**Powered exoskeleton for the legs**

**Who needs it and why**
- Our service technicians climb stairs and step over pipework all day.
- We build our own field equipment and want one suit, to learn whether powered legs help them.
- The suit carries its own weight to the floor and adds effort at hips and knees. The pilot keeps the balance. No payload is asked for.

**Targets**
- Volume: one suit a year.
- Each hip and knee: 60 Nm peak, and speeds up to 500 degrees a second.
- Supply: 48 V, to suit our chargers; 820 W for half an hour.
- Mass: 35 kg at most, with battery and boots.
- Width: passes a 900 mm doorway with the legs straight.
- Knee: from straight to 100 degrees. Hip: 75 degrees forward, 10 back, 20 inward, 30 outward. Ankle: toes 20 degrees up, 25 down.

**The pilot**
- The first pilot is 1.78 m tall and wears size 9 work boots. His knee joint is 510 mm above the boot's footbed, and his hip joint 435 mm above the knee.
- Taller colleagues must fit too: knee up to 560 mm, hip to knee up to 450 mm.
- It goes on and off without tools; tools are fine for changing its length.

**Safety**
- One hand-operated stop cuts all drive power, which stays off until someone restarts it on purpose.
- With the power off, the pilot can still move every joint.
- No joint may be driven past its safe range, even if the control fails.

**Use and cost**
- Indoors and dry.
- Cost matters, but after safety and function: a mid-priced trial machine.

**Making it**
- We have a general workshop for metal, plastics, textiles and electronics. Outside suppliers offer castings, mouldings, gears, heat treatment, surface finishing, printed parts and circuit boards.

---

**What the brief loads**

1. **Load cases.** At the 35 kg limit, one leg on a stair carries 35 × 9.81 = 343 N. I aim for 26.5 kg, or 260 N. Each hip and knee must give 60 Nm, and the two hips can twist the waist against each other with it. The battery must supply 820 W × 0.5 h = 410 Wh.

**A path to the floor beside the pilot**

2. **Rigid legs, not a soft suit.** Drives strapped to the pilot's own legs would need less structure, but would hang up to 343 N on him. I run a rigid leg down the outside of each of his legs, from a waist frame to a block on the floor beside the boot.

3. **Two driven joints in each leg.** Hip and knee are driven. The sideways hip swing and the ankle are free and follow the pilot. Driving those two as well would take eight 200 W servos, 1,600 W against the 820 W allowed.

**60 Nm and 500 degrees a second from one motor**

4. **The ratio.** A NEMA 23 servo with its own driver gives 1.9 Nm peak and 3,000 rpm. At 88 percent efficiency, 60 Nm needs a ratio of at least 60 / (1.9 × 0.88) = 35.9. The speed allows at most 18,000 / 500 = 36. So the ratio is 36:1, and the continuous torque is 0.64 × 36 × 0.88 = 20 Nm. A 50:1 strain-wave gear would reach only 360 degrees a second. Motors in the backpack, with cables to 40 mm radius pulleys, would need 60 / 0.04 = 1.5 kN in each cable.

5. **Two planetary stages in one ring.** Each stage has an 18-tooth sun, three 36-tooth planets and the shared 90-tooth ring: 1 + 90/18 = 6, twice. At the peak the second sun carries 10 Nm, so each planet takes 10 / (0.009 × 3) = 370 N on teeth of module 1, 8 mm wide. Suns and planets are case-hardened 16MnCr5, and the ring is 42CrMo4.

6. **Bearings that spare the gears.** The output hub runs in two 50 × 65 × 7 mm bearings, 24 mm apart. The leg's middle plane lies 17.9 mm beyond the nearer one, which takes 260 × (24 + 17.9) / 24 = 450 N. The inner spacer is 0.05 mm shorter than the land between the outer rings, so the hub screws take out the play.

**Stopping a leg that moves at speed**

7. **Rubber buffers on dowelled blocks.** A striker on each output link meets a rubber wedge 5 degrees before the end of the range, and the peak torque presses it to that end. I estimate that 6 degrees past that end, a buffer holds 20 J with 6 kN. With the pilot's limb, about 1.05 kg m² at the knee, that is 350 degrees a second; with 5.8 kg m² at the hip it is 150. A knee at 500 carries 40 J, so the computer brakes it first: 50 Nm needs 0.8 rad, or 46 degrees. Bearings, dowels and waist plates have yet to be worked out for the buffer's 6 kN.

**A waist that takes the twist**

8. **Bolted plates.** The frame is 6.35 mm 6061 plate with corner angles and twelve M12 bolts, and is pulled square on assembly. A welded frame would need straightening before the hinges lined up. The rear plate has no windows, because the hips twist against each other through it: 60 Nm makes 3 × 60 / (0.102 × 0.00635²) = 44 MPa of shear, and at most 176 MPa at a hole; 6061 yields at 276.

9. **The swing hinge.** A 12 mm stainless pin runs in bronze bushes. Two 5 mm dowels, 56 mm apart, pass the hip's torque into each side plate: 60 / 0.056 = 1.07 kN each. Flats on the knuckle end the swing.

**Legs that change length**

10. **Thigh.** Two 11.1 mm rods of 7075 stand 28 mm apart, so 60 Nm puts 2.14 kN along each. An M4 cross screw through each rod end carries that with 2,140 / (2 × 8.78) = 122 MPa in shear. But the buffer's 6 kN at 51 mm radius make 306 Nm and up to 620 MPa, and a class 8.8 screw shears at about 480, so thicker ones are needed. Rows of holes set the thigh from 399 to 459 mm in 12 mm steps. Slit clamps alone would leave the length to friction.

11. **Shank.** A 57.15 × 31.75 mm tube slides on the knee link's tongue and is bolted through it. Six settings, 14 mm apart, put the knee 509 to 579 mm above the footbed. A second pair of rods would also work, but the tube gives flat faces for the strap plates.

12. **Ankle.** An M14 rod end serves as a ball joint, because a plain hinge would lift the floor block's edge when the leg leans. Necked spacers let it swivel 24 degrees. A frame round the boot bolts to the floor block.

**Power that stays off**

13. **Battery and stop.** The 48 V, 10 Ah battery holds 480 Wh and sits in a backpack. A mushroom switch at the left hip breaks the whole supply, and its auxiliary contact drops a self-holding relay that only the start button picks up. The relay also drops when the computer's heartbeat ends. A chopper and resistor take the braking energy that the battery refuses.

14. **Cables.** Each servo has a power pair and a shielded bus lead, with free loops at the knee. Inertial boards on waist, thighs and shanks tell which turn each encoder is in. Their leads are tied to posts, so no pull reaches the plugs.

**Making one suit**

- **Plates** are laser-cut; they stay flat, without bends, and threads and dowel holes are made afterwards.
- **Links, blocks and brackets** are milled from bar. Most are tumbled, because hands meet their edges.
- **Gearbox bodies** are turned, with mating seats cut true to one another.
- **Gears** are hobbed, except the ring, whose straight teeth are broached right through for both stages.
- **Planet pin holes** are reamed through carrier and cheek together, since three pressed pins leave no room for error. Each pair stays together.
- **Cases, cuffs, belt shells and boot frames** are sintered PA12, which needs no tooling and allows pockets and posts.
- **Foam pads and rubber soles** are cut from sheet; straps are hook-and-loop webbing.
- **Bought:** servos, bearings, rod ends, battery, converter, computer, switches, connectors, backpack, chest pack, boots and fasteners.

**Assembly and service**

1. Build the planet stages and press the hubs into their bearings.
2. Add mount plate, ring gear, first stage and motor; close the gearbox; fit stops and output link.
3. Join hip drive, rods, knee block and knee drive at the pilot's thigh length.
4. Fit shank tube, ankle plug, strap plates, rod end, floor block and boot.
5. Bolt the waist frame; add hinges, electronics and the stop switch, which is wired on the bench.
6. Screw on the legs, then fit belt, pack and harness.
7. Route the cables with the joints fully bent, and test the stop.

A leg comes off at its knuckle screws. The battery comes out through the pack's zipped lid.

**Check against the brief**

- **Own weight to the floor:** missed. The pack and chest pouch, about 4 kg, hang on the pilot's shoulders; the waist frame needs a mast for both. How hard he must hold the waist level on one leg, about the free swing hinge, has to be worked out.
- **Torque and speed:** 60 Nm and 500 degrees a second by calculation, though not both at once; to be tested. Below the assumed 88 percent, the servo must be stronger.
- **Supply:** 480 Wh against 410; run time to be tested.
- **Mass:** 26.5 kg estimated against 35, without the mast above and the brakes and covers below; to be weighed.
- **Width:** met, 752 mm of 900 over the hip drives.
- **Knee:** 100 degrees met; straight missed when unloaded. The buffers leave 5 to 105 degrees free, and the last 5 need torque. Before release, the buffer at the straight end must be thinner and harder, to touch only at 0 degrees yet stop the knee within the pilot's safe range; how far past straight that reaches must be measured on each pilot. It will hold less than 20 J, so it needs the brake below.
- **Hip:** met, 85 degrees forward and 15 back before the buffers, 25 inward and 40 outward, for 75, 10, 20 and 30.
- **Ankle:** met, 24 degrees up and 30 down, for 20 and 25.
- **Fit:** met, 509 to 579 mm for 510 to 560 at the shank and 399 to 459 for 435 to 450 at the thigh, but the first pilot uses the shortest shank setting, so shorter people don't fit.
- **On and off without tools:** met, with hook-and-loop straps and a buckle.
- **Stop and restart:** provided for in the circuit; to be tested.
- **Moving with the power off:** no brakes are fitted yet; the gears' drag is to be tested, and so is the release of the brakes below without power.
- **Range if control fails:** missed. If nothing brakes, a knee at 350 degrees a second or a hip at 150 goes about 6 degrees past its end with its drive off. A faster one goes further, and so does one that is still driven: over the buffer's 11 degrees, the peak torque adds 60 × 0.19 = 11 J to the 20 J. Before release, each driven joint needs a trip and a brake, apart from computer and driver, that cut its power when it nears its end too fast, stop it within its safe range and let go at standstill. The brake's torque has to be tested, and the servo may have to change to suit.
- **Indoor use:** met; the suit isn't weatherproof.
- **Cost:** not costed; the parts must be priced, and a budget asked of the buyer.

Three points stay open. The open stops can trap a finger, so hands must stay clear while the drives are on. Before release, a cover that turns with each output link and a rim on its mount plate must together close off the striker's path, clear of the moving leg at every length. Holding a leg straight out takes an estimated 46 Nm, over the hip's continuous 20, so the computer must limit the time by the servo's heat. On a stair, 60 Nm carries the suit's 260 N at a 0.23 m lever, and little more, so it hardly helps the pilot there. Unless the buyer accepts that, the drives must be stronger.

The model doesn't have the changes named above yet: it still has the thicker, softer buffer at the knee's straight end, and it lacks the thicker cross screws, the mast, the trips, the brakes, and the covers and rims round the stops.

design.py (build123d, millimetres) builds the pieces and their assembly, and ends with product, the parts list, where each made piece names the folder of its shop programs. Its other words: bodies: what moves as one, the first standing still; joins: how the copies of a body hold; joints: a tree, each at 0 in the pose drawn; stops: copies that meet at the end of a range; couples: gears, screws, belts and cables; cables: drawn only; order: each copy with the way it comes from, and how far; show: about six seconds of the product at work; bends: pressed aside as the other moves; yearly: how many are made in a year; spec: the ratings, loads, sizes and flows of such a product; drives: what moves each axis; tools: tool points with their payload; balances: it walks, flies, swims or balances; tolerances: datums, sizes and fits that matter, by piece. Part 1 of 5:

FILE: design.py
"""Lower-body powered exoskeleton: a bolted waist frame, two legs with geared servo drives at hip and knee, and a battery pack."""
from bisect import bisect
from collections import defaultdict
from itertools import accumulate, pairwise
from math import acos, asin, atan2, cos, degrees, dist, hypot, pi, radians, sin, tan

from build123d import *


INCH = 25.4
PLATE = INCH / 4
LEAD, PIN_LEAD = 0.5, 0.3  # lead-in chamfers of seats and spigots, and of pin holes
HAND_EDGE = 0.3  # chamfer of the edges that a hand meets on pieces that aren't tumbled
FLIP = Rot(180, 0, 0)
ON_END = (Align.CENTER, Align.CENTER, Align.MIN)
PITCH = {2.5: 0.45, 3: 0.5, 4: 0.7, 5: 0.8, 6: 1, 7: 0.75, 8: 1.25, 10: 1.5, 12: 1.75, 14: 2}
TAP_DRILL = {3: 2.5, 4: 3.3, 5: 4.2, 6: 5, 10: 8.5, 14: 12}
CLEAR = {3: 3.4, 4: 4.5, 5: 5.5, 6: 6.6, 10: 10.5, 12: 13}
COUNTERBORE = {3: 6.5, 4: 8, 5: 9.5, 6: 11, 10: 17.5}
M6_WASHER, M8_WASHER, WIDE_WASHER = (12, 6.4, 1.6), (16, 8.4, 1.6), (15, 5.3, 1.2)
DOWEL, BUSH_PRESS = 5, 0.03
DOWEL_SEAT, DOWEL_SLIP = DOWEL - 0.03, DOWEL + 0.02


def polar(radius, count, start=0):
    return [(radius * cos(radians(start + k * 360 / count)), radius * sin(radians(start + k * 360 / count))) for k in range(count)]


def pair(x, *ys):
    return [(s * x, y) for y in ys for s in (-1, 1)]


def turned(x, y, angle):
    return x * cos(radians(angle)) - y * sin(radians(angle)), x * sin(radians(angle)) + y * cos(radians(angle))


# ---- Stance, in degrees; -1 is the left leg, 1 the right
PELVIS_YAW, PELVIS_PITCH, PELVIS_ROLL = 10, 5, -13
SWING = {-1: 19, 1: -13.5}
HIP_BEND = {-1: 29, 1: -8.5}
RIGHT_KNEE_BEND, RAISED = 5, (66, 70)
FOOT_YAW = {-1: 11, 1: -20}
# The driven joints' stops lie inside the pilot's own range; those of the free swing lie beyond any step that he takes
SWING_RANGE, HIP_RANGE, KNEE_RANGE, ANKLE_RANGE = (-25, 40), (-20, 90), (0, 110), (-30, 24)

# ---- Waist frame: x to the pilot's right, y forward, z up from the plates' lower edge
WAIST_HALF, WAIST_H, WAIST_REAR, WAIST_FRONT = 190, 4 * INCH, -112, 85
WAIST_ROWS = (INCH, 3 * INCH)
CORNER_X = WAIST_HALF - PLATE
ANGLE_SIDE, ANGLE_REAR = 2 * INCH, 1.5 * INCH
SIDE_BOLT_Y, CORNER_BOLT_X, REAR_BOLT_X = -80, 162, 128
LINK_PLATE_END, REAR_HALF = 108, 146
BELT_TIE = (10, 70)
SPARE_HOLE, TIE_HOLE = (-6, 86), 6.5
LUG_W, LUG_T, LUG_Z, LUG_SLOT_Z = 64, 14, (8, 140), 126
LUG_SCREWS, LUG_SINK, LUG_POCKET = [(0, 35), (0, 75)], 6, (19, 65, 11)  # pocket: width, height, depth
BELT_T, BELT_Z, BELT_FRONT, BELT_FRONT_R, BELT_REAR_R, BELT_GAP = 4, (8, 118), 140, 60, 80, 95
# Three padded shells screw the belt to the side plates and the rear plate. A side's screws carry 510 N at most at the hip's peak torque.
# Each is tightened to 5 Nm on a metal sleeve, which bears on the shell with 10 MPa; no preload passes through nylon or webbing
SHELL, SHELL_AT, SHELL_SEAT, SHELL_NOTCH, SHELL_WINDOW = (110, 100, 9), (29, 59), 5, (60, 64), (34, 20, 30, 46)
SHELL_SIDE_SCREWS, SHELL_BACK_SCREWS = [(-41, 23), (17, 23), (41, 95)], [*pair(17, 23), (0, 52)]
BELT_SLEEVE, SLEEVE_HOLE, SLEEVE_L, BELT_PAD_T = (10, 5.3), 10.2, SHELL_SEAT + BELT_T, 15
BUCKLE_L, BUCKLE_T, BUCKLE_BAR, BUCKLE_SLOT = 84, 14, 6, 5

# ---- Hip swing hinge: x along the pin, y up, z outward
HINGE_Z, HINGE_OUT, HINGE_PIN = 28, 20, 12
BRACKET_BASE, BRACKET_HALF, BRACKET_Y, BRACKET_EAR = 6, 53, (-26, 14), (28, 33)
LUG_GAP, LUG_HALF, LUG_TOP, LUG_CHAMFER = 71.2, 14, 35, 4
BRACKET_SCREWS = pair(17, 26, -20)
KNUCKLE_L, KNUCKLE_OUT, KNUCKLE_Y = 68, 20, (-16, 14)
KNUCKLE_SCREWS = pair(20, 8) + [(0, -8)]
BRACKET_DOWELS, KNUCKLE_DOWELS = pair(28, 0), pair(28, -6)  # they carry the hip drive's torque
BUSH_D, BUSH_L, BUSH_FLANGE = 15, 14.5, (18, 1.5)
PIN_HEAD, PIN_SOCKET = (23, 7), (8, 5)
PIN_NUT, PIN_THREAD, PIN_PROUD, PIN_LAND = 8, 13, 0.4, 1  # the nut's thread and its length, the shoulder beyond the lug, and the plain land that centres the washer

# ---- Joint drive: z along the axis, outward from the mount plate's inner face
HIP_DROP, THIGH, SHANK = 92, 435, 478
DISC_R, HIP_TAB, KNEE_TAB = 61, (70, HIP_DROP + 14), (64, 164)
HOUSING_D, HOUSING_BORE, HOUSING_Z, COVER_TOP = 120, 116, (PLATE + 3, 63), 68
TIE_SCREWS = polar(53.5, 8)  # they stand inside the housing's rim, so their nuts take 1.5 Nm and no more
BARREL_D, BARREL_END, RING_TOP = 78, -18, 13
BEARING_BORE, BEARING_D, BEARING_W, BEARING_Z = 50, 65, 7, (-18, 6)  # 6810 bearings, back to back at the barrel's two ends
INNER_SHOULDER, OUTER_SHOULDER = 54, 61
LAND_Z, LAND_RELIEF, RING_HOLLOW = (BEARING_Z[0] + BEARING_W, BEARING_Z[1]), (70, 3), (75, 99)  # relief: diameter, and the shoulder left at each end
PRELOAD, DRAW_GAP = 0.05, 0.5  # the inner spacer is so much shorter than the land, and the link's seat so much deeper than the hub's pilot
PRELOAD_BAND = 0.02  # plus or minus, on the spacer's length and on each face of the land
LINK_FACE, LINK_T, LINK_PILOT = -20, 24.7, 2
LEG_Z = LINK_FACE - LINK_T / 2
HUB_END, HUB_FLANGE_D, HUB_FLANGE_Z, HUB_FLAT = LINK_FACE - LINK_PILOT, 70, (14, 23.2), 28
HUB_SCREWS, HUB_DOWELS, HUB_THREAD, DOWEL_DEPTH = polar(18, 6), polar(18, 2, 90), 17, 8
COLLAR_D, COLLAR_FLANGE = 76, 1.5
MODULE, SUN_TEETH, PLANET_TEETH, RING_TEETH, BACKLASH = 1, 18, 36, 90, 0.05
# At the joint's 60 Nm peak the second sun carries 10 Nm: 370 N on each of three planets, and 230 MPa at its teeth's root
STAGE_RATIO = 1 + RING_TEETH / SUN_TEETH
ORBIT = MODULE * (SUN_TEETH + PLANET_TEETH) / 2
PLANET_W, NEEDLE_D, PLANET_PIN, PLANET_PIN_L, PIN_DEPTH = 8, 12, 8, 20, 8
THRUST_WASHER, PINION_WASHER, PINION_RECESS, END_PLAY = (15, 8.2, 0.5), (15, 8.2, 1.5), (15.5, 1), 0.2
PLANET_ROOM = PLANET_W + 2 * THRUST_WASHER[2] + END_PLAY
PLANET_BORE = NEEDLE_D - 0.02  # N6 seat of an HK0808 needle bearing
PLANET_HOLE, PLANET_HOLES = 6, polar(11, 8)
PLANET_PINS = polar(ORBIT, 3)
CARRIER_T, CARRIER_FACE, CARRIER_LOBE, CHEEK_T, CHEEK_HOLE, CHEEK_POCKET = 7.94, 45.8, 8, 2.8, 22, 41
SUN_HEX, SUN_JOURNAL, SUN_BUSH, SUN_FLANGE, SUN_FLANGE_SEAT = 12, 8, (12, 16), (16, 2), (17, 1.7)
SUN_FLANGE_Z = HUB_FLANGE_Z[1] - SUN_FLANGE_SEAT[1]
SUN_Z = (HUB_FLANGE_Z[1] - SUN_BUSH[1], SUN_FLANGE_Z + SUN_FLANGE[1] + END_PLAY / 2, CARRIER_FACE - CARRIER_T, CARRIER_FACE - PINION_RECESS[1])
RING_D, RING_Z, RING_RELIEF, RING_SCREW = 98, (23, 55), (94, 33, 45), (112.5, 50.5)
RING_SCREW_L, RING_DOG, RING_SLOT = 12, (3.5, 2.5), (3.6, 1.5)
HOUSING_HOLE, HOUSING_HOLES = 6.5, [turned(*TIE_SCREWS[k], by) for k in range(8) for by in (15, 30) if k != 2]  # they lighten the lands, but not beside the ring screw
# End stops: a flat-faced striker on the link meets a wedge of hard rubber on a block. The peak torque presses it 4 to 5 degrees, to the end of the range.
# At half its length, 6 degrees further, it holds 20 J with some 6 kN
STOP_H, STOP_Y, STOP_OFFSET = 16, (40, 58, 60), 45  # a block's middle stands that many degrees beyond the striker's, at the end of the range
STOP_FLARE, STOP_SETBACK = 25, 9  # its faces lie so far behind the radii at that angle to its middle
STRIKER_Y, STRIKER_ANGLE, STRIKER_TOP = (41, 59), 12, -5
BUFFER_R, BUFFER_Z, BUFFER_T, BUFFER_SQUEEZE = (42, 60), -4.5, 12, 5
STOP_SCREWS, STOP_SINK, STOP_DOWEL, STOP_DOWELS, STOP_RELIEF = pair(8, 54), 6, 6, pair(5, 45), (8, 4.5)
STOP_CORNERS, STOP_CORNER_D = pair(20, 57.5), 12.4  # 90 degree cones off the outer top corners, where the calf screw's head passes at the shortest shank

# ---- Servo motor, NEMA 23 face: 38.1 pilot, four holes on a 47.14 square, 8 mm shaft with a DIN 6885 key
MOTOR_W, MOTOR_PILOT, MOTOR_SHAFT, MOTOR_SHAFT_L = 57, 38.1, 8, 21
KEY, KEY_L, KEY_END, KEY_DEPTHS = 2, 14, 1.5, (1.2, 1)  # its keyways' depths in shaft and hub
MOTOR_SCREWS = pair(47.14 / 2, 47.14 / 2, -47.14 / 2)
PINION_Z, PINION_HUB, PINION_SCREW_Z = (COVER_TOP - MOTOR_SHAFT_L, 56, 65), 15, 61  # set with a depth gauge from the motor's face
MOTOR_L, MOTOR_END, DRIVER_SEAM, DRIVER_TOP, DRIVER_SIDE = 54, 6, 70, 78, 36.5
POWER_PLUG, BUS_PLUG = (14, 64), (-9, 26)
MOTOR_TAPE = (19, 0.4)  # width and thickness of the wrap under each driver
MOTOR_RATED, MOTOR_PEAK, MOTOR_RPM, GEAR_EFFICIENCY = 0.64, 1.9, 3000, 0.88

# ---- Thigh
ROD_D, ROD_X, ROD_L, ROD_TOP, ROD_FIT = INCH * 7 / 16, 14, 247, -75, 0.03
SLIT_W, SLIT_DEPTH, CLAMP_SINK = 1.5, 45, 6.5
# A cross screw through each end of each rod carries the 2.1 kN that the peak torque pushes along it. Their rows set the thigh from 399 to 459; the cuff slides up to uncover the knee's
ROD_STEP, CROSS_HOLE, CROSS_SINK = 12, 4.1, 4.4
HIP_CROSS_Y, KNEE_CROSS_Y = ROD_TOP - ROD_STEP, THIGH + ROD_TOP - ROD_L + ROD_STEP
HIP_CROSS_HOLES, KNEE_CROSS_HOLES = (pair(ROD_X, *[y + k * ROD_STEP for k in steps]) for y, steps in ((HIP_CROSS_Y, (-1, 0, 1)), (KNEE_CROSS_Y, (-2, -1, 0, 1))))
HIP_LINK_R, HIP_LINK_END, HIP_LINK_ROD = 28.5, -118, 57
LINK_STEP_Y, LINK_STEP_Z = -40, -38
HIP_CLAMP_SCREWS, THIGH_SENSOR_Y = [(0, -84), (0, -105)], -96
BLOCK_HALF, BLOCK_Y, BLOCK_T, BLOCK_ROD = 32, (64, 155), LINK_T - LINK_FACE, 67  # the calf plate passes behind it when the shortest shank is folded
BLOCK_BOLTS, BLOCK_SINK, BLOCK_CLAMP_SCREWS = pair(15, 76), 12, [(0, 123), (0, 143)]
BLOCK_POCKET = (56, 62, 20, 119)  # width, length, depth, centre
CLAMP_SIZE, CLAMP_Y, CUFF_FACE = (56, 18, 27), (-220, -256), -49
CUFF_HALF, CUFF_Y, CUFF_T, CUFF_BAR, CUFF_TAPER, THIGH_STRAP_Y = 60, (-192, -330), 12, 10, (36, -268), -230
CUFF_POCKET, CUFF_NUT_SEAT = 9, (10.3, 7.5)  # depth of the pockets under the pad; the captive nuts' flats and depth

# ---- Shank
TUBE_W, TUBE_T, TUBE_WALL, TUBE_TOP = 2.25 * INCH, 1.25 * INCH, INCH / 8, -112
ANKLE_GAP, PLUG_FLANGE = 52, 3
PLUG_END = ANKLE_GAP - SHANK
TUBE_END = PLUG_END + PLUG_FLANGE
# The tongues have 0.7 of play and chamfered corners, so they enter a tube whose walls are a tenth too thick; the bolts draw the walls onto them
TONGUE_W, TONGUE_CHAMFER, TONGUE_TOP = 50.1, 1, -39
KNEE_LINK_R, KNEE_LINK_END = 30, -186
TONGUE_POCKET = (11, 126, 21.7, 14.5, -115)  # width, length, depth, x and y
CALF_SCREW_Y, CALF_BOLT_Y, SHIN_BOLTS_Y = -131, -173, (-301, -341)
# The tube is drawn in its longest setting. The others take the knee from 579 down to 509 above the footbed, which suits a pilot of 1.78 m
SHANK_STEP, SHANK_SETTINGS = 14, 6
SPARE_D, SPARE_HOLES, PLUG_SCREWS, SHANK_SENSOR_Y = 10, pair(14, -217, -255), pair(15, -372, -408), -198
PLUG_TOP, PLUG_TONGUE, PLUG_RELIEF, PLUG_THREAD = -362, (22, -288), 4.5, 26
STRAP_PLATE, STRAP_SLOTS, SLOT_W, SLOT_L = (124, 75), (37, 52), 7, 54
CALF_Y, SHIN_Y = TUBE_TOP - STRAP_PLATE[1] / 2, -321
PAD_HALF, PAD_Y, PAD_T = 45, (-114, -362), 20
WEBBING_W, WEBBING_T = 50, 2
BAR_W = STRAP_PLATE[0] / 2 - STRAP_SLOTS[1] - SLOT_W / 2
STRAP_BAR, HOOK_R = (STRAP_PLATE[0] - BAR_W) / 2, (hypot(BAR_W, PLATE) + WEBBING_T) / 2
# straps: half the distance between their bars, radius round the limb, depth of its centre, length of the folded ends, radius round the bars
THIGH_STRAP = CUFF_HALF - CUFF_BAR / 2, 80, 97, 55, (hypot(CUFF_BAR, CUFF_T) + WEBBING_T) / 2
CALF_STRAP, SHIN_STRAP, BOOT_STRAP = (STRAP_BAR, 63, 92, 55, HOOK_R), (STRAP_BAR, 55, 86, 50, HOOK_R), (70, 48, -20, 32, HOOK_R)
BOOT_STRAP_W = 25

# ---- Foot: from the centre of the ankle ball
TOE_OUT, ANKLE_SWIVEL = 10, 24  # the eye is locked toed out by so much, and swivels so far all round on its necked spacers
BALL_D, BALL_W, BALL_BORE, EYE_D, EYE_W, EYE_SHANK, EYE_THREAD, JAM_NUT = 25.4, 19, 14, 36, 13.5, 74, 14, 7  # ISO 12240-4 series K
SPACER_L, SPACER_RIM, SPACER_NECK, SPACER_FOOT = 15.75, 15.5, 13, 18  # from the ball's centre
FOOT_W, FOOT_H, FOOT_TOP, FOOT_WALL = 2.5 * INCH, 145, 34, 8.5
FOOT_BACK = -(SPACER_L + FOOT_WALL)
FOOT_BOTTOM = FOOT_TOP - FOOT_H
RECESS_R, THROAT, SCOOP_D = 24, (28.5, 13), 34  # the scoop in the wall's top lets the shank lean inward
FOOT_BORE, FOOT_CHAMFER = (59, 83), 1.5  # the chamfer round its top clears the jam nut
FRAME_SCREWS, PAD_SCREWS, PAD_THREAD = pair(25, -16), pair(24.5, 24.5, -24.5), 13
GROUND_PAD_T, SOLE_T = 27, 5
FLOOR = FOOT_BOTTOM - GROUND_PAD_T - SOLE_T
FRAME_HALF, FRAME_WALL, FRAME_Y, FRAME_TOP, HEEL_BAR = 81, 22, (-80, 85), 18, (28, 34)
FRAME_RAIL, FRAME_LEG, FRAME_RIM, STIRRUP = -28, 38, 3.5, (4, 8)
STIRRUP_END = 120
BOOT_BAR_Y, BOOT_BAR_Z, CORD_HOLE = 79, -4, (22, -64)

# ---- Electronics on the rear plate: x to the right, y up, z rearward
CONVERTER_AT, CONVERTER_SIZE, CONVERTER_SCREWS = (-96, 50), (37, 72, 24), [(0, -42), (0, 42)]
PI_AT, PI_CASE, PI_LID_T, PI_POSTS = (-27, 42), (72, 96, 26), 3.5, pair(32.5, 44, -36)
PI_BOARD, PI_Y, PI_Z = (56, 85, 1.4), -2, 7
PI_HOLES = pair(24.5, PI_Y + 39, PI_Y - 19)  # Raspberry Pi hole pattern, 49 x 58
USB_Y, USB_SOCKET, USB_SHELL = PI_Y + 31.3, (9, 3.2, 7.3), (8.3, 2.5, 6.2)  # USB Type-C: width, height and depth of the socket, and of the plug's shell in it
USB_PLUG, USB_GAP, PI_MOUTH = (12.4, 20, 11), 0.45, -PI_BOARD[0] / 2 - 1  # the angled plug's body, and how far it stays off the socket's mouth
PI_PORTS = [(PI_Y + 16.5, 7, 3), (PI_Y + 3, 7, 3), (PI_Y - 11.5, 6, 6)]  # two micro-HDMI sockets and the audio jack: place, width, height
BOX_AT, BOX_SIZE, BOX_LID_H, LID_SINK, BOX_POSTS = (61, 45), (102, 88, 30), 18, 3.5, pair(46, 39, -39)
CASE_WALL, CASE_FLOOR = 2.5, 3
POWER_BOARD, POWER_HOLES, POWER_Z, BOARD_T = (84, 74), pair(37, 31, -10), 10, 1.6
HUB_BOARD, HUB_HOLES, HUB_AT, HUB_DROP = (56, 40), pair(24, 16, -16), (0, -10), 4
START_AT, START_SOCKET, CONVERTER_SOCKET = (-24, 26), (9, 31), (-37.3, 7)
STOP_SOCKET, HEARTBEAT_SOCKET, BRAKE_SOCKET, THERMOSTAT_SOCKET = (-23, 0.2), (-23, 5.9), (23, 1.5), (-8.5, 14)
BRAKE_AT, BRAKE_SIZE, BRAKE_TAB, BRAKE_SCREWS = (50, 82), (44, 25, 14), (62, 12, 2), pair(26.5, 0)  # outside the right side plate, which cools it and shields the pilot
GUARD, GUARD_POSTS, GUARD_VENTS, BRAKE_LEADS_Z = (70, 36, 20), [(30, -13), (-30, 13)], (3, 6.5, 7, 14), 9  # vents: width, pitch, count, depth
OUTLETS, INLET_POLES, OUTLET_POLES = {"hip": 31, "knee": 16}, 7.2, 5  # XT60 inlet in the middle, an XT30 for each drive
INLET_DEPTH, OUTLET_DEPTH = 16.4, 13  # from the board's edge to their pins
HUB_SOCKETS = {"computer": 8.5, "thigh sensor": 0, "shank sensor": -8.5}
HUB_SLOT, SENSOR_LEAD = (10, 44, 38), 3.2
TIE_POST, TIE_WAIST = (6, 4, 11), (4, 5, 8)  # each sensor lead is tied to one at both its ends: width, thickness, length; the waist's width, start and end
LARGE_TIE, SMALL_TIE = (4.6, 1.3, 8, 4.7, 7), (2.5, 1, 4.5, 3.5, 4.5)  # the strap's width and thickness, and the head's three sizes
SENSOR_CASE, SENSOR_SCREWS, SENSOR_ROOM = (54, 24, 13), pair(22, 0), (35, 20)
SENSOR_BOARD, SENSOR_HOLES, SENSOR_Z = (32, 17), pair(13, 0), 7.5
SWITCH_AT, SWITCH_BOX, SWITCH_SCREWS, SWITCH_PLATE_SCREWS = (46, 88), (56, 50, 70), pair(14, -14, 6), [(-22.5, 19.5), (22.5, -19.5)]
SWITCH_WALL, SWITCH_FLOOR, GROMMET = 3, 6, (6.2, 9, 12, 1.5)  # grommet: bore, groove, rim, and the rim's height
SWITCH_DEPTH, STUDS, STUD_PAD, STUD_L = 42, [(-8, -6), (-8, 10)], (12, 3), 10  # two M6 studs under its body
RING_LUG, LUG_BARREL = (12, 1.2), (8, 8, 18)  # the ring's diameter and thickness; the barrel's diameter, start and end
STUD_SEAT = SWITCH_BOX[2] - SWITCH_DEPTH - STUD_PAD[1]
SWITCH_LEADS = [(y, STUD_SEAT - LUG_BARREL[0] / 2) for _, y in STUDS]
GLAND_Y, GLAND_Z, GLAND_TONGUE, GLAND_PLAY = (-13, 17), 12, (2, 1.3), 0.2  # the opening that the gland panel slides into, and its tongues' width and thickness
SWITCH_AUX = (2, 45)  # where the auxiliary contact's wires leave
KNOB_TRAVEL = 6

# ---- Pack, from the middle of its lower front edge; it follows the pilot's back, not the pelvis
PACK_AT, PACK_LEAN = (7, -161, 89), (5.5, -5, 2)
PACK_W, PACK_D, PACK_H, PACK_WALL, PACK_R, PACK_LID = 308, 90, 396, 3, 14, 16  # a flat back panel
PACK_OUTLET, PACK_SEAM_X, PACK_BINDING, LID_PATCH = (-122, -24), -26, 12, (11, 24, 1, -130, 39)
TRAY, TRAY_Z, TRAY_T = (240, 250), 150, 4
TRAY_SCREWS = pair(108, 112, -112)
BATTERY, BATTERY_WALL = (110, 195, 70), 30
FUSE_AT, SHUNT_AT, HOLDER_SCREWS, HOLDER_BASE, TRAY_BOSS = (-88, -50), (-88, 50), [(0, -32), (0, 32)], 3.5, 9
MONITOR_SIZE = (88, 40)
CONNECTOR_AT = (-140, -165, -24)


# ================================================================ Features
def face_at(z, up=True):
    """The plane of a face at height z that looks up or down; x and y keep their signs in the points that go with it."""
    return Plane(origin=(0, 0, z), x_dir=(1, 0, 0), z_dir=(0, 0, 1 if up else -1))


def spun(profile):
    """A solid of revolution about z, from (diameter, z) corners."""
    rim = Wire.make_polygon([(d / 2, 0, z) for d, z in profile])
    return Solid.revolve(Face(rim), 360, Axis.Z)


def sink(profile, points, plane):
    """Cuts a round hole of (diameter, depth) steps into the face at each point."""
    tool = spun([(0, 0), *[(d, -depth) for d, depth in profile], *([(0, -profile[-1][1])] if profile[-1][0] else [])])
    under = plane.z_dir.Z < -0.5
    add([plane.location * Pos(x, -y if under else y) * tool for x, y in points], mode=Mode.SUBTRACT)


def point_of(d):
    return d / 2 / tan(radians(59))


def drilled(d, depth, points, plane, lead=0.0, blind=False):
    mouth = [(d + 2 * lead, 0), (d, lead)] if lead else [(d, 0)]
    sink([*mouth, (d, depth), *([(0, depth + point_of(d))] if blind else [])], points, plane)


def tapped(m, depth, points, plane):
    """A blind thread, with its tap drill two pitches deeper."""
    core, end = TAP_DRILL[m], depth + 2 * PITCH[m]
    sink([(m, 0), (m, depth), (core, depth), (core, end), (0, end + point_of(core))], points, plane)


def counterbored(m, seat, depth, points, plane):
    sink([(COUNTERBORE[m], 0), (COUNTERBORE[m], seat), (CLEAR[m], seat), (CLEAR[m], depth)], points, plane)


def block(xs, ys, zs, mode=Mode.ADD):
    with Locations((sum(xs) / 2, sum(ys) / 2, sum(zs) / 2)):
        Box(abs(xs[1] - xs[0]), abs(ys[1] - ys[0]), abs(zs[1] - zs[0]), mode=mode)


def posts(d, zs, points=((0, 0),), mode=Mode.ADD):
    with Locations(*[(x, y, zs[0]) for x, y in points]):
        Cylinder(d / 2, zs[1] - zs[0], align=ON_END, mode=mode)


def corners(outline, closed=True):
    """Each corner (x, y) or (x, y, radius) of an outline as (start, end, radius, turn, middle) of its rounding."""
    out = []
    for k, (x, y, *radius) in enumerate(outline):
        here = Vector(x, y)
        if not radius or not radius[0] or not closed and k in (0, len(outline) - 1):
            out.append((here, here, 0, 0, here))
            continue
        back, on = ((Vector(*outline[j % len(outline)][:2]) - here).normalized() for j in (k - 1, k + 1))
        half = acos(back.dot(on)) / 2
        reach, inward = radius[0] / tan(half), radius[0] / sin(half) - radius[0]
        out.append((here + back * reach, here + on * reach, radius[0], 1 if on.cross(back).Z > 0 else -1, here + (back + on).normalized() * inward))
    return out


def shape(outline):
    """The face inside an outline with rounded corners."""
    rounds, edges = corners(outline), []
    for (start, end, radius, _, middle), (following, *_) in zip(rounds, rounds[1:] + rounds[:1]):
        if radius:
            edges.append(Edge.make_three_point_arc(start, middle, end))
        if (following - end).length > 1e-6:
            edges.append(Edge.make_line(end, following))
    return Face(Wire(edges))


def slab(outline, zs, plane=Plane.XY, mode=Mode.ADD):
    extrude(plane.offset(zs[0]) * shape(outline), amount=zs[1] - zs[0], dir=plane.z_dir, mode=mode)


def rect(w, h, r=0.0, x=0.0, y=0.0):
    return [(x - w / 2, y - h / 2, r), (x + w / 2, y - h / 2, r), (x + w / 2, y + h / 2, r), (x - w / 2, y + h / 2, r)]


def mirrored(half):
    """A whole outline, anticlockwise, from its right half listed upward."""
    return [*half, *[(-x, *rest) for x, *rest in half[::-1] if x]]


def lollipop(radius, half, end, corner):
    """A disc about the origin with a neck of that half width that runs to y = end."""
    way, foot = (1 if end > 0 else -1), degrees(asin(half / radius))
    quarter = (180 - foot) / 2
    arcs = [(*turned(0, way * radius / cos(radians(quarter / 2)), way * -(foot + quarter * k)), radius) for k in (1.5, 0.5)]
    side = [*arcs, (half, way * radius * cos(radians(foot))), (half, end, corner)]
    return mirrored(side[::way])


def hexagon(flats):
    return polar(flats / cos(pi / 6) / 2, 6)


def tooth_points(teeth, root, tip, thinner):
    """Root, foot, middle and tip of one involute flank as (radius, half angle); 20 degree pressure angle."""
    pitch = MODULE * teeth / 2
    base = pitch * cos(radians(20))
    involute = lambda angle: tan(angle) - angle
    half = lambda r: degrees((pi * MODULE / 2 - thinner) / (2 * pitch) + involute(radians(20)) - involute(acos(min(base / r, 1))))
    foot = max(base, root)
    return [(r, half(r)) for r in (root, foot, (foot + tip) / 2, tip)]


def gear_face(teeth, root, tip, thinner, start=0.0):
    (_, at_root), *flank = tooth_points(teeth, root, tip, thinner)
    edges, step = [], 360 / teeth
    for k in range(teeth):
        at = lambda r, angle: Vector(*turned(r, 0, start + k * step + angle))
        for way in (-1, 1):
            edges.append(Edge.make_three_point_arc(*[at(r, way * a) for r, a in flank]))
            if flank[0][0] > root:
                edges.append(Edge.make_line(at(root, way * at_root), at(flank[0][0], way * flank[0][1])))
        edges.append(Edge.make_three_point_arc(at(tip, -flank[2][1]), at(tip, 0), at(tip, flank[2][1])))
        edges.append(Edge.make_three_point_arc(at(root, at_root), at(root, step / 2), at(root, step - at_root)))
    return Face(Wire(edges))


def spur(teeth, zs):
    pitch = MODULE * teeth / 2
    extrude(Pos(0, 0, zs[0]) * gear_face(teeth, pitch - 1.25 * MODULE, pitch + MODULE, BACKLASH), amount=zs[1] - zs[0], dir=(0, 0, 1))


def band(start, heading, moves, thickness):
    """The edge face of a strip that runs from start: moves are lengths, and (angle, radius) for bends to the left."""
    here, sides = Vector(*start), {1: [], -1: []}
    beside = lambda point, angle, side: point + Vector(*turned(0, side * thickness / 2, angle))
    first = here, heading
    for move in moves:
        if isinstance(move, tuple):
            angle, radius = move
            arm = radius if angle > 0 else -radius
            centre = here + Vector(*turned(0, arm, heading))
            stations = [(centre - Vector(*turned(0, arm, heading + angle * f)), heading + angle * f) for f in (0, 0.5, 1)]
        else:
            stations = [(here, heading), (here + Vector(*turned(move, 0, heading)), heading)]
        for side, edges in sides.items():
            points = [beside(*station, side) for station in stations]
            edges.append(Edge.make_three_point_arc(*points) if len(points) == 3 else Edge.make_line(*points))
        here, heading = stations[-1]
    ends = [Edge.make_line(beside(*end, 1), beside(*end, -1)) for end in (first, (here, heading))]
    return Face(Wire([*sides[1], *sides[-1], *ends]))


# ================================================================ Waist frame
SIDE_OUTLINE = [(WAIST_REAR, 0, 2), (WAIST_FRONT, 0, 8), (WAIST_FRONT, WAIST_H, 8), (WAIST_REAR, WAIST_H, 2)]
SIDE_BOLTS = [(SIDE_BOLT_Y, z) for z in WAIST_ROWS]
BELT_SCREWS = [(SHELL_AT[0] + x, z) for x, z in SHELL_SIDE_SCREWS]
SIDE_THREADS = {
    3: [(BRAKE_AT[0] + x, BRAKE_AT[1] + y) for x, y in GUARD_POSTS],
    4: [(BRAKE_AT[0] + x, BRAKE_AT[1] + y) for x, y in BRAKE_SCREWS],
    5: [(x, HINGE_Z + y) for x, y in BRACKET_SCREWS] + [(SWITCH_AT[0] + x, SWITCH_AT[1] + y) for x, y in SWITCH_SCREWS] + BELT_SCREWS,
}
SIDE_DOWELS = [(x, HINGE_Z + y) for x, y in BRACKET_DOWELS]
LINK_OUTLINE = [(LINK_PLATE_END, 0, 2), (CORNER_X, 0, 2), (CORNER_X, WAIST_H, 2), (LINK_PLATE_END, WAIST_H, 2)]
LINK_BOLTS = [(x, z) for x in (CORNER_BOLT_X, REAR_BOLT_X) for z in WAIST_ROWS]
REAR_OUTLINE = rect(2 * REAR_HALF, WAIST_H, 3, y=WAIST_H / 2)
REAR_BOLTS = pair(REAR_BOLT_X, *WAIST_ROWS)
REAR_THREADS = {
    3: [(cx + x, cy + y) for (cx, cy), screws in ((PI_AT, PI_POSTS), (BOX_AT, BOX_POSTS)) for x, y in screws],
    4: [(CONVERTER_AT[0] + x, CONVERTER_AT[1] + y) for x, y in CONVERTER_SCREWS],
    5: LUG_SCREWS + SHELL_BACK_SCREWS,
}
ANGLE_HOLES = (SIDE_BOLT_Y - WAIST_REAR, CORNER_X - CORNER_BOLT_X)


def make_side_plate():
    with BuildPart() as plate:
        slab(SIDE_OUTLINE, (0, PLATE))
        drilled(CLEAR[12], PLATE, SIDE_BOLTS, face_at(PLATE))
        drilled(TIE_HOLE, PLATE, [BELT_TIE, SPARE_HOLE], face_at(PLATE))
        for m, points in SIDE_THREADS.items():
            drilled(m, PLATE, points, face_at(PLATE))
        drilled(DOWEL_SLIP, PLATE, SIDE_DOWELS, face_at(PLATE))
    return plate.part


def make_link_plate():
    with BuildPart() as plate:
        slab(LINK_OUTLINE, (0, PLATE))
        drilled(CLEAR[12], PLATE, LINK_BOLTS, face_at(PLATE))
    return plate.part


def make_rear_plate():
    """It takes the twist of the two hips against each other, so it has no windows."""
    with BuildPart() as plate:
        slab(REAR_OUTLINE, (0, PLATE))
        drilled(CLEAR[12], PLATE, REAR_BOLTS, face_at(PLATE))
        for m, points in REAR_THREADS.items():
            drilled(m, PLATE, points, face_at(PLATE))
    return plate.part


def make_corner_angle():
    with BuildPart() as angle:
        slab([(0, 0), (ANGLE_REAR, 0), (ANGLE_REAR, PLATE), (PLATE, PLATE), (PLATE, ANGLE_SIDE), (0, ANGLE_SIDE)], (0, WAIST_H))
        drilled(CLEAR[12], PLATE, [(ANGLE_HOLES[0], z) for z in WAIST_ROWS], Plane.YZ.offset(PLATE))
        drilled(CLEAR[12], PLATE, [(ANGLE_HOLES[1], z) for z in WAIST_ROWS], Plane.XZ)
    return angle.part


def make_back_lug():
    """Backs the belt, and its slot takes the pack's tie."""
    with BuildPart() as lug:
        slab([(-LUG_W / 2, LUG_Z[0], 5), (LUG_W / 2, LUG_Z[0], 5), (LUG_W / 2, LUG_Z[1], 10), (-LUG_W / 2, LUG_Z[1], 10)], (0, LUG_T))
        slab(rect(42, 8, 3.9, y=LUG_SLOT_Z), (0, LUG_T), mode=Mode.SUBTRACT)
        counterbored(5, LUG_SINK, LUG_T, LUG_SCREWS, face_at(0, up=False))
        drilled(SLEEVE_HOLE, LUG_T, SHELL_BACK_SCREWS, face_at(LUG_T))
        for x, y in pair(LUG_W / 2 - 4 - LUG_POCKET[0] / 2, WAIST_H - 4 - LUG_POCKET[1] / 2):
            slab(rect(*LUG_POCKET[:2], 3, x, y), (LUG_T - LUG_POCKET[2], LUG_T), mode=Mode.SUBTRACT)
    return lug.part


BELT_REAR = WAIST_REAR - PLATE + LUG_T + BELT_T / 2
BELT_HALF = CORNER_X - BELT_T / 2
BELT_SIDE = [BELT_HALF - BELT_FRONT_R - BELT_GAP, (90, BELT_FRONT_R), BELT_FRONT - BELT_FRONT_R - BELT_REAR - BELT_REAR_R, (90, BELT_REAR_R)]
BELT_PATH = ((-BELT_GAP, BELT_FRONT), 180, [*BELT_SIDE, 2 * (BELT_HALF - BELT_REAR_R), *BELT_SIDE[::-1]])


def make_waist_belt():
    with BuildPart() as belt:
        extrude(Pos(0, 0, BELT_Z[0]) * band(*BELT_PATH, BELT_T), amount=BELT_Z[1] - BELT_Z[0], dir=(0, 0, 1))
        drilled(TIE_HOLE, 2 * CORNER_X, [BELT_TIE], Plane.YZ.offset(CORNER_X))
        drilled(SLEEVE_HOLE, 2 * CORNER_X, BELT_SCREWS, Plane.YZ.offset(CORNER_X))
        drilled(SLEEVE_HOLE, BELT_T, SHELL_BACK_SCREWS, Plane.XZ.offset(BELT_T / 2 - BELT_REAR))
    return belt.part


SHELL_OUTLINE = rect(*SHELL[:2], 6, y=SHELL_AT[1])


def make_belt_shell():
    """Clamps the belt to the frame and carries a pad. Its holes suit either side and the back, and its notch clears the tie and the harness"""
    holes = sorted({(way * x, y) for x, y in SHELL_SIDE_SCREWS + SHELL_BACK_SCREWS for way in (-1, 1)})
    with BuildPart() as shell:
        slab(SHELL_OUTLINE, (0, SHELL[2]))
        slab(rect(SHELL_NOTCH[0], SHELL[1], 6, y=SHELL_NOTCH[1] + SHELL[1] / 2), (0, SHELL[2]), mode=Mode.SUBTRACT)
        for x, y in pair(*SHELL_WINDOW[2:]):
            slab(rect(*SHELL_WINDOW[:2], 5, x, y), (0, SHELL[2]), mode=Mode.SUBTRACT)
        drilled(SLEEVE_HOLE, SHELL[2], holes, face_at(SHELL[2]))
        drilled(WIDE_WASHER[0] + 1, SHELL[2] - SHELL_SEAT, holes, face_at(SHELL[2]))
    return shell.part


def make_belt_pad():
    with BuildPart() as pad:
        slab(SHELL_OUTLINE, (0, BELT_PAD_T))
    return pad.part


LADDER_BAR = (BUCKLE_L / 2 - 2 * BUCKLE_BAR - BUCKLE_SLOT, BUCKLE_L / 2 - BUCKLE_BAR - BUCKLE_SLOT), (2 * WEBBING_T + 0.2, BUCKLE_T - 2 * WEBBING_T)


def make_belt_buckle():
    """Side-release buckle with a ladder lock at each end, its two halves drawn shut as one"""
    (near, far), (low, high) = LADDER_BAR
    across = (-WEBBING_W / 2 - 1, WEBBING_W / 2 + 1)
    with BuildPart() as buckle:
        slab(rect(BUCKLE_L, 60, 4), (0, BUCKLE_T))
        posts(24, (0, BUCKLE_T), [(0, -33), (0, 33)], Mode.SUBTRACT)
        for way in (-1, 1):
            block((way * (near - BUCKLE_SLOT), way * (far + BUCKLE_SLOT)), across, (0, BUCKLE_T), Mode.SUBTRACT)
            block((way * far, way * BUCKLE_L), across, (0, low), Mode.SUBTRACT)
            block((way * near, way * far), across, (low, high))
    return buckle.part


def make_buckle_tail():
    """Webbing, sewn to the belt and run round the ladder lock's bar. Its free end draws the belt in, to 850 inside the pads"""
    (near, far), (low, high) = LADDER_BAR
    sewn, free, t = BELT_GAP + 25, BELT_GAP + 10, WEBBING_T
    with BuildPart() as tail:
        slab([(near - t, 0, t), (sewn, 0), (sewn, t), (near, t), (near, high), (far, high), (far, low - t, t), (free, low - t), (free, low), (far + t, low), (far + t, high + t, t), (near - t, high + t, t)],
             (-WEBBING_W / 2, WEBBING_W / 2), Plane.XZ)
    return tail.part


def cable_tie(across, low, high, corner=0.0, size=LARGE_TIE):
    """Drawn tight round a section, with its head on top."""
    wide, thick, *head = size
    with BuildPart() as tie:
        slab(rect(across + 2 * thick, high - low + 2 * thick, corner + thick, y=(low + high) / 2), (-wide / 2, wide / 2))
        slab(rect(across, high - low, corner, y=(low + high) / 2), (-wide / 2, wide / 2), mode=Mode.SUBTRACT)
        with Locations((0, high + thick + head[1] / 2)):
            Box(*head)
    return tie.part


# ================================================================ Hip swing hinge
BRACKET_OUTLINE = mirrored([(BRACKET_HALF, BRACKET_Y[0], 4), (BRACKET_HALF, BRACKET_Y[1]), (BRACKET_EAR[0], BRACKET_Y[1], 7.5), (*BRACKET_EAR, 4)])


def make_hinge_bracket():
    with BuildPart() as bracket:
        slab(BRACKET_OUTLINE, (0, BRACKET_BASE))
        lug = mirrored([(LUG_HALF, BRACKET_BASE), (LUG_HALF, LUG_TOP - LUG_CHAMFER), (LUG_HALF - LUG_CHAMFER, LUG_TOP)])
        for xs in ((-BRACKET_HALF, -LUG_GAP / 2), (LUG_GAP / 2, BRACKET_HALF)):
            slab(lug, xs, Plane.YZ)
        for turn in (0, 180):
            drilled(HINGE_PIN, 2 * BRACKET_HALF, [(0, HINGE_OUT)], Plane.YZ.rotated((0, 0, turn)).offset(BRACKET_HALF), LEAD)
        drilled(CLEAR[5], BRACKET_BASE, BRACKET_SCREWS, face_at(BRACKET_BASE))
        drilled(DOWEL_SEAT, BRACKET_BASE, BRACKET_DOWELS, face_at(0, up=False), PIN_LEAD)
    return bracket.part


def knuckle_flat(swing, y):
    """The two ends of the flat that lies on the bracket at that end of the swing, as (y, z) about the pin"""
    reach = HINGE_OUT - BRACKET_BASE
    touch = reach * sin(radians(swing)), -reach * cos(radians(swing))
    return touch, (y, touch[1] + (y - touch[0]) * tan(radians(swing)))


KNUCKLE_OUTLINE = [*knuckle_flat(SWING_RANGE[0], KNUCKLE_Y[0])[::-1], *knuckle_flat(SWING_RANGE[1], KNUCKLE_Y[1]), (KNUCKLE_Y[1], KNUCKLE_OUT), (KNUCKLE_Y[0], KNUCKLE_OUT)]
KNUCKLE_THREAD = 11


def make_hinge_knuckle():
    with BuildPart() as knuckle:
        slab(KNUCKLE_OUTLINE, (-KNUCKLE_L / 2, KNUCKLE_L / 2), Plane.YZ)
        for end in (Plane.YZ, Plane.ZY):
            drilled(BUSH_D, KNUCKLE_L, [(0, 0)], end.offset(KNUCKLE_L / 2), LEAD)
        tapped(5, KNUCKLE_THREAD, KNUCKLE_SCREWS, face_at(KNUCKLE_OUT))
        drilled(DOWEL_SEAT, DOWEL_DEPTH + 1, KNUCKLE_DOWELS, face_at(KNUCKLE_OUT), PIN_LEAD, blind=True)
    return knuckle.part


# The nut, at 8 Nm, seats its washer on the shank's shoulder with 110 MPa, so it can't draw the lugs onto the knuckle
PIN_SHANK, PIN_FIT = 2 * BRACKET_HALF + PIN_PROUD, HINGE_PIN - 0.04
PIN_TIP = -PIN_SHANK - PIN_THREAD
PIN_PROFILE = [(PIN_NUT - 1.2, PIN_TIP), (PIN_NUT, PIN_TIP + 0.6), (PIN_NUT, -PIN_SHANK), (PIN_FIT - 2 * PIN_LEAD, -PIN_SHANK), (PIN_FIT, PIN_LEAD - PIN_SHANK), (PIN_FIT, 0), (PIN_HEAD[0], 0)]
PIN_RELIEF = (6.2, -PIN_SHANK - PIN_LAND - 2, -PIN_SHANK - PIN_LAND)
PIN_DOME = [(PIN_HEAD[0], 1.5), (12, PIN_HEAD[1]), 12]  # from, to, radius


def make_hinge_pin():
    with BuildPart() as pin:
        with BuildSketch(Plane.XZ):
            with BuildLine():
                rim, crown = [(d / 2, z) for d, z in PIN_DOME[:2]]
                Polyline(crown, (0, crown[1]), (0, PIN_PROFILE[0][1]), *[(d / 2, z) for d, z in PIN_PROFILE], rim)
                RadiusArc(rim, crown, -PIN_DOME[2])
            make_face()
        revolve(axis=Axis.Z)
        add(spun([(PIN_RELIEF[0], PIN_RELIEF[1]), (HINGE_PIN, PIN_RELIEF[1]), (HINGE_PIN, PIN_RELIEF[2]), (PIN_RELIEF[0], PIN_RELIEF[2])]), mode=Mode.SUBTRACT)
        drilled(PIN_SOCKET[0], PIN_SOCKET[1] + 1, [(0, 0)], face_at(PIN_HEAD[1]), blind=True)
        slab(hexagon(PIN_SOCKET[0]), (PIN_HEAD[1] - PIN_SOCKET[1], PIN_HEAD[1]), mode=Mode.SUBTRACT)
    return pin.part


def flanged_bush(bore, seat, length, flange):
    """Its flange lies on z = 0."""
    outer = seat + BUSH_PRESS
    with BuildPart() as bush:
        add(spun([(bore, -length), (outer - 1, -length), (outer, 0.5 - length), (outer, 0), (flange[0], 0), flange, (bore, flange[1])]))
    return bush.part


# ================================================================ Joint drive
def stop_angles(low, high):
    """Where the two stop blocks stand, from straight down, for a striker that runs between these angles."""
    return low - STOP_OFFSET, high + STOP_OFFSET


def stop_holes(points, stops):
    """The places in a mount plate of these holes of both its blocks."""
    return [turned(x, y, angle + 180) for angle in stop_angles(*stops) for x, y in points]


HIP_STRIKER, KNEE_STRIKER = 0, 180  # degrees from the link: the knee's is on a tail, which leaves the link free for the shank to slide up
HIP_STOPS, KNEE_STOPS = [HIP_STRIKER + bend for bend in HIP_RANGE], [KNEE_STRIKER - bend for bend in KNEE_RANGE[::-1]]
STOP_DOWEL_SEAT, STOP_DOWEL_SLIP = STOP_DOWEL - 0.03, STOP_DOWEL + 0.02
HIP_PLATE_OUTLINE = lollipop(DISC_R, HIP_TAB[0] / 2, HIP_TAB[1], 2)
KNEE_PLATE_OUTLINE = lollipop(DISC_R, KNEE_TAB[0] / 2, KNEE_TAB[1], 2)
HIP_TAB_HOLES, HIP_TAB_DOWELS = ([(x, HIP_DROP + y) for x, y in points] for points in (KNUCKLE_SCREWS, KNUCKLE_DOWELS))

def mount_plate(outline, stops, tab_holes):
    """Turned over, it serves the other leg."""
    with BuildPart() as plate:
        slab(outline, (0, PLATE))
        for face in (face_at(PLATE), face_at(0, up=False)):
            drilled(BARREL_D, PLATE, [(0, 0)], face, LEAD)
        drilled(CLEAR[4], PLATE, TIE_SCREWS, face_at(PLATE))
        drilled(5, PLATE, stop_holes(STOP_SCREWS, stops), face_at(PLATE))
        drilled(STOP_DOWEL_SLIP, PLATE, stop_holes(STOP_DOWELS, stops), face_at(PLATE))
        for d, points in tab_holes.items():
            drilled(d, PLATE, points, face_at(PLATE))
    return plate.part


def make_hip_plate():
    return mount_plate(HIP_PLATE_OUTLINE, HIP_STOPS, {CLEAR[5]: HIP_TAB_HOLES, DOWEL_SLIP: HIP_TAB_DOWELS})


def make_knee_plate():
    return mount_plate(KNEE_PLATE_OUTLINE, KNEE_STOPS, {CLEAR[10]: BLOCK_BOLTS})


def stop_face(y):
    """A point of the block's face that carries the buffer."""
    return (y * sin(radians(STOP_FLARE)) - STOP_SETBACK) / cos(radians(STOP_FLARE)), y, 1


STOP_OUTLINE = mirrored([stop_face(STOP_Y[0]), stop_face(STOP_Y[1]), (11, STOP_Y[2], 5)])
STOP_HEAD = [turned(*TIE_SCREWS[0], 90)]


def make_stop_block():
    """Drawn about the joint's axis. The dowels take the blow and the screws hold it down; its relief lets it stand over a gearbox screw."""
    with BuildPart() as stop:
        slab(STOP_OUTLINE, (0, STOP_H))
        counterbored(5, STOP_SINK, STOP_H, STOP_SCREWS, face_at(STOP_H))
        sink([(STOP_CORNER_D, 0), (0, STOP_CORNER_D / 2)], STOP_CORNERS, face_at(STOP_H))
        drilled(*STOP_RELIEF, STOP_HEAD, face_at(0, up=False))
        drilled(STOP_DOWEL_SEAT, DOWEL_DEPTH + 1, STOP_DOWELS, face_at(0, up=False), PIN_LEAD, blind=True)
    return stop.part


BUFFER_WEDGE = STOP_OFFSET - STOP_FLARE - STRIKER_ANGLE + BUFFER_SQUEEZE
BUFFER_OUTLINE = [(-STOP_SETBACK, BUFFER_R[1] - 1, 0.5), (-STOP_SETBACK, BUFFER_R[0] - 1, 0.5), *[(*turned(0, radius, -BUFFER_WEDGE), 0.5) for radius in BUFFER_R]]


def make_stop_buffer():
    """Hard rubber, 90 Shore A, drawn about the joint's axis: one end lies on the block, and the other meets the striker squarely"""
    with BuildPart() as buffer:
        slab(BUFFER_OUTLINE, (0, BUFFER_T))
    return buffer.part


SPIGOT_D, BARREL_FIT = HOUSING_BORE - 0.05, BARREL_D - 0.04
FLANGE_FACE_D, FLANGE_RIM = 2 * (DISC_R - HAND_EDGE), (2 * DISC_R, HOUSING_Z[0] - HAND_EDGE)
BARREL_PROFILE = [(BARREL_FIT - 1, BARREL_END), (BARREL_FIT, BARREL_END + LEAD), (BARREL_FIT, PLATE), (FLANGE_FACE_D, PLATE), (2 * DISC_R, PLATE + HAND_EDGE), FLANGE_RIM]
SPIGOT_PROFILE = [(SPIGOT_D - 1, RING_TOP), (SPIGOT_D, RING_TOP - LEAD), (SPIGOT_D, HOUSING_Z[0]), (FLANGE_FACE_D, HOUSING_Z[0]), FLANGE_RIM]
BEARING_SEAT = BEARING_D - 0.01
SEAT_PROFILES = [[(BEARING_D + 1, mouth), (BEARING_SEAT, mouth + way * LEAD), (BEARING_SEAT, floor), (OUTER_SHOULDER, floor)] for mouth, floor, way in zip((BARREL_END, RING_TOP), LAND_Z, (1, -1))]
LAND_RELIEF_Z = LAND_Z[0] + LAND_RELIEF[1], LAND_Z[1] - LAND_RELIEF[1]


def make_bearing_ring():
    """A bearing goes in from each end, against the land between them."""
    with BuildPart() as ring:
        add(spun([*BARREL_PROFILE, *SPIGOT_PROFILE[-2::-1], *SEAT_PROFILES[1], *SEAT_PROFILES[0][::-1]]))
        posts(LAND_RELIEF[0], LAND_RELIEF_Z, mode=Mode.SUBTRACT)
        add(spun([(d, z) for d, z in zip((*RING_HOLLOW, *RING_HOLLOW[::-1]), (HOUSING_Z[0], HOUSING_Z[0], RING_TOP, RING_TOP))]), mode=Mode.SUBTRACT)
        drilled(CLEAR[4], RING_TOP - PLATE, TIE_SCREWS, face_at(RING_TOP))
    return ring.part


def sleeve(outer, bore, length):
    with BuildPart() as ring:
        posts(outer, (0, length))
        posts(bore, (0, length), mode=Mode.SUBTRACT)
    return ring.part


INNER_SPACER = (INNER_SHOULDER, BEARING_BORE + 0.15, LAND_Z[1] - LAND_Z[0] - PRELOAD)


def make_inner_spacer():
    return sleeve(*INNER_SPACER)


COLLAR_PROFILE = [(INNER_SHOULDER, BEARING_Z[0]), (INNER_SHOULDER, LINK_FACE + COLLAR_FLANGE), (COLLAR_D, LINK_FACE + COLLAR_FLANGE), (COLLAR_D, LINK_FACE)]


def make_hub_collar():
    """The hub screws, at 5 Nm, draw the link onto it and so clamp the inner rings and take out the bearings' play. Its flange shields their seal."""
    with BuildPart() as collar:
        add(spun([*COLLAR_PROFILE, (INNER_SPACER[1], LINK_FACE), (INNER_SPACER[1], BEARING_Z[0])]))
    return collar.part


JOURNAL, HUB_PILOT = BEARING_BORE + 0.01, BEARING_BORE - 0.1
HUB_SHOULDER = BEARING_Z[1] + BEARING_W
HUB_PROFILE = [(HUB_PILOT - 1, HUB_END), (HUB_PILOT, HUB_END + LEAD), (HUB_PILOT, BEARING_Z[0] - 1), (JOURNAL, BEARING_Z[0] - 0.5), (JOURNAL, HUB_SHOULDER), (INNER_SHOULDER, HUB_SHOULDER),
               (INNER_SHOULDER, HUB_FLANGE_Z[0]), (HUB_FLANGE_D, HUB_FLANGE_Z[0]), (HUB_FLANGE_D, HUB_FLANGE_Z[1])]
HUB_HOLLOW, HUB_FLATS = (25, 28), [[turned(HUB_FLAT, way * HUB_FLANGE_D / 2, angle) for way in (-1, 1)] for angle in (60, 180, 300)]
PIN_SEAT = PLANET_PIN - 0.03


def make_output_hub():
    """The second stage's planet carrier."""
    with BuildPart() as hub:
        add(spun([(0, HUB_END), *HUB_PROFILE, (0, HUB_FLANGE_Z[1])]))
        with Locations((0, 0, HUB_FLANGE_Z[0])), PolarLocations(HUB_FLAT + 5, 3, 60):
            Box(10, HUB_FLANGE_D, HUB_FLANGE_Z[1] - HUB_FLANGE_Z[0], align=ON_END, mode=Mode.SUBTRACT)
        top, end = face_at(HUB_FLANGE_Z[1]), face_at(HUB_END, up=False)
        drilled(*SUN_FLANGE_SEAT, [(0, 0)], top)
        drilled(SUN_BUSH[0], SUN_FLANGE_Z - HUB_END, [(0, 0)], face_at(SUN_FLANGE_Z), LEAD)
        drilled(*HUB_HOLLOW, [(0, 0)], end)
        drilled(PIN_SEAT, PIN_DEPTH, PLANET_PINS, top, PIN_LEAD)
        tapped(6, HUB_THREAD, HUB_SCREWS, end)
        drilled(DOWEL_SEAT, DOWEL_DEPTH + 1, HUB_DOWELS, end, PIN_LEAD, blind=True)
    return hub.part


HOUSING_SHOULDER = RING_D - 3
HOUSING_TOP_BORE = [(HOUSING_BORE + 1, HOUSING_Z[1]), (HOUSING_BORE, HOUSING_Z[1] - LEAD), (HOUSING_BORE, RING_Z[1]), (RING_D + 1, RING_Z[1]), (RING_D, RING_Z[1] - LEAD), (RING_D, RING_Z[0]), (HOUSING_SHOULDER, RING_Z[0]), (HOUSING_SHOULDER, RING_Z[0] - 2)]
HOUSING_FOOT_BORE = [(HOUSING_BORE + 1, HOUSING_Z[0]), (HOUSING_BORE, HOUSING_Z[0] + LEAD), (HOUSING_BORE, RING_Z[0] - 2), (HOUSING_SHOULDER, RING_Z[0] - 2)]
HOUSING_RELIEF = (RING_Z[0] + 4, RING_Z[1] - 9)
RING_SCREW_PLANE = Plane(origin=(*turned(HOUSING_D / 2, 0, RING_SCREW[0]), RING_SCREW[1]), z_dir=(*turned(1, 0, RING_SCREW[0]), 0))


def make_gear_housing():
    with BuildPart() as housing:
        add(spun([(HOUSING_D, HOUSING_Z[0]), (HOUSING_D, HOUSING_Z[1]), *HOUSING_TOP_BORE, *HOUSING_FOOT_BORE[-2::-1]]))
        posts(HOUSING_BORE, HOUSING_RELIEF, mode=Mode.SUBTRACT)
        drilled(CLEAR[4], RING_Z[1] - RING_Z[0] + 2, TIE_SCREWS, face_at(RING_Z[1]))
        drilled(HOUSING_HOLE, RING_Z[1] - RING_Z[0] + 2, HOUSING_HOLES, face_at(RING_Z[1]))
        drilled(5, (HOUSING_D - RING_D) / 2 + 1, [(0, 0)], RING_SCREW_PLANE)
    return housing.part


COVER_FLOOR, COVER_BORE = HOUSING_Z[1] - 2, MOTOR_PILOT + 0.05
COVER_PROFILE = [(SPIGOT_D - 1, COVER_FLOOR), (SPIGOT_D, COVER_FLOOR + LEAD), (SPIGOT_D, HOUSING_Z[1]), (HOUSING_D, HOUSING_Z[1]), (HOUSING_D, COVER_TOP - LEAD), (HOUSING_D - 1, COVER_TOP)]
MOTOR_SINK, COVER_RECESS = 9.2, (98, COVER_TOP - 4)


def make_gear_cover():
    with BuildPart() as cover:
        add(spun([(0, COVER_FLOOR), *COVER_PROFILE, (0, COVER_TOP)]))
        thick = COVER_TOP - COVER_FLOOR
        drilled(COVER_BORE, thick, [(0, 0)], face_at(COVER_TOP), LEAD)
        drilled(CLEAR[4], thick, TIE_SCREWS, face_at(COVER_TOP))
        posts(COVER_RECESS[0], (COVER_FLOOR, COVER_RECESS[1]), mode=Mode.SUBTRACT)
        drilled(CLEAR[4], thick, MOTOR_SCREWS, face_at(COVER_RECESS[1], up=False), (MOTOR_SINK - CLEAR[4]) / 2)
    return cover.part


RING_FIT = RING_D - 0.04
RING_SLOT_OUTLINE = rect(RING_SLOT[0], 12, RING_SLOT[0] / 2 - 0.1, y=RING_SCREW[1] + 4)
RING_SPACE = (RING_TEETH, MODULE * (RING_TEETH / 2 - 1), MODULE * (RING_TEETH / 2 + 1.25), -2 * BACKLASH)
RING_PROFILE = [(RING_FIT - 1, RING_Z[0]), (RING_FIT, RING_Z[0] + LEAD), (RING_FIT, RING_Z[1])]


def make_ring_gear():
    """Both stages run in it. It slides into the housing with retaining compound, and is turned until its slot, open to view from above, takes the set screw's dog."""
    with BuildPart() as ring:
        add(spun([(0, RING_Z[0]), *RING_PROFILE, (0, RING_Z[1])]))
        extrude(Pos(0, 0, RING_Z[0]) * gear_face(*RING_SPACE, start=180 / RING_TEETH), amount=RING_Z[1] - RING_Z[0], dir=(0, 0, 1), mode=Mode.SUBTRACT)
        posts(RING_RELIEF[0], RING_RELIEF[1:], mode=Mode.SUBTRACT)
        slab(RING_SLOT_OUTLINE, (RING_FIT / 2 - RING_SLOT[1], RING_FIT / 2), Plane.YZ, Mode.SUBTRACT)
    return ring.part


def make_planet():
    with BuildPart() as planet:
        spur(PLANET_TEETH, (0, PLANET_W))
        drilled(PLANET_BORE, PLANET_W, [(0, 0)], face_at(PLANET_W), LEAD)
        drilled(PLANET_HOLE, PLANET_W, PLANET_HOLES, face_at(PLANET_W))
    return planet.part


SUN_FIT, SUN_HEX_FIT = SUN_JOURNAL - 0.04, SUN_HEX + 0.03
COVE_W = 2
SUN_HEX_BLANK = SUN_HEX_FIT / cos(pi / 6) + 0.6
SUN_HEX_LEAD = [(SUN_HEX - 0.6, SUN_Z[3]), (SUN_HEX_BLANK, SUN_Z[3] - 1.5)]
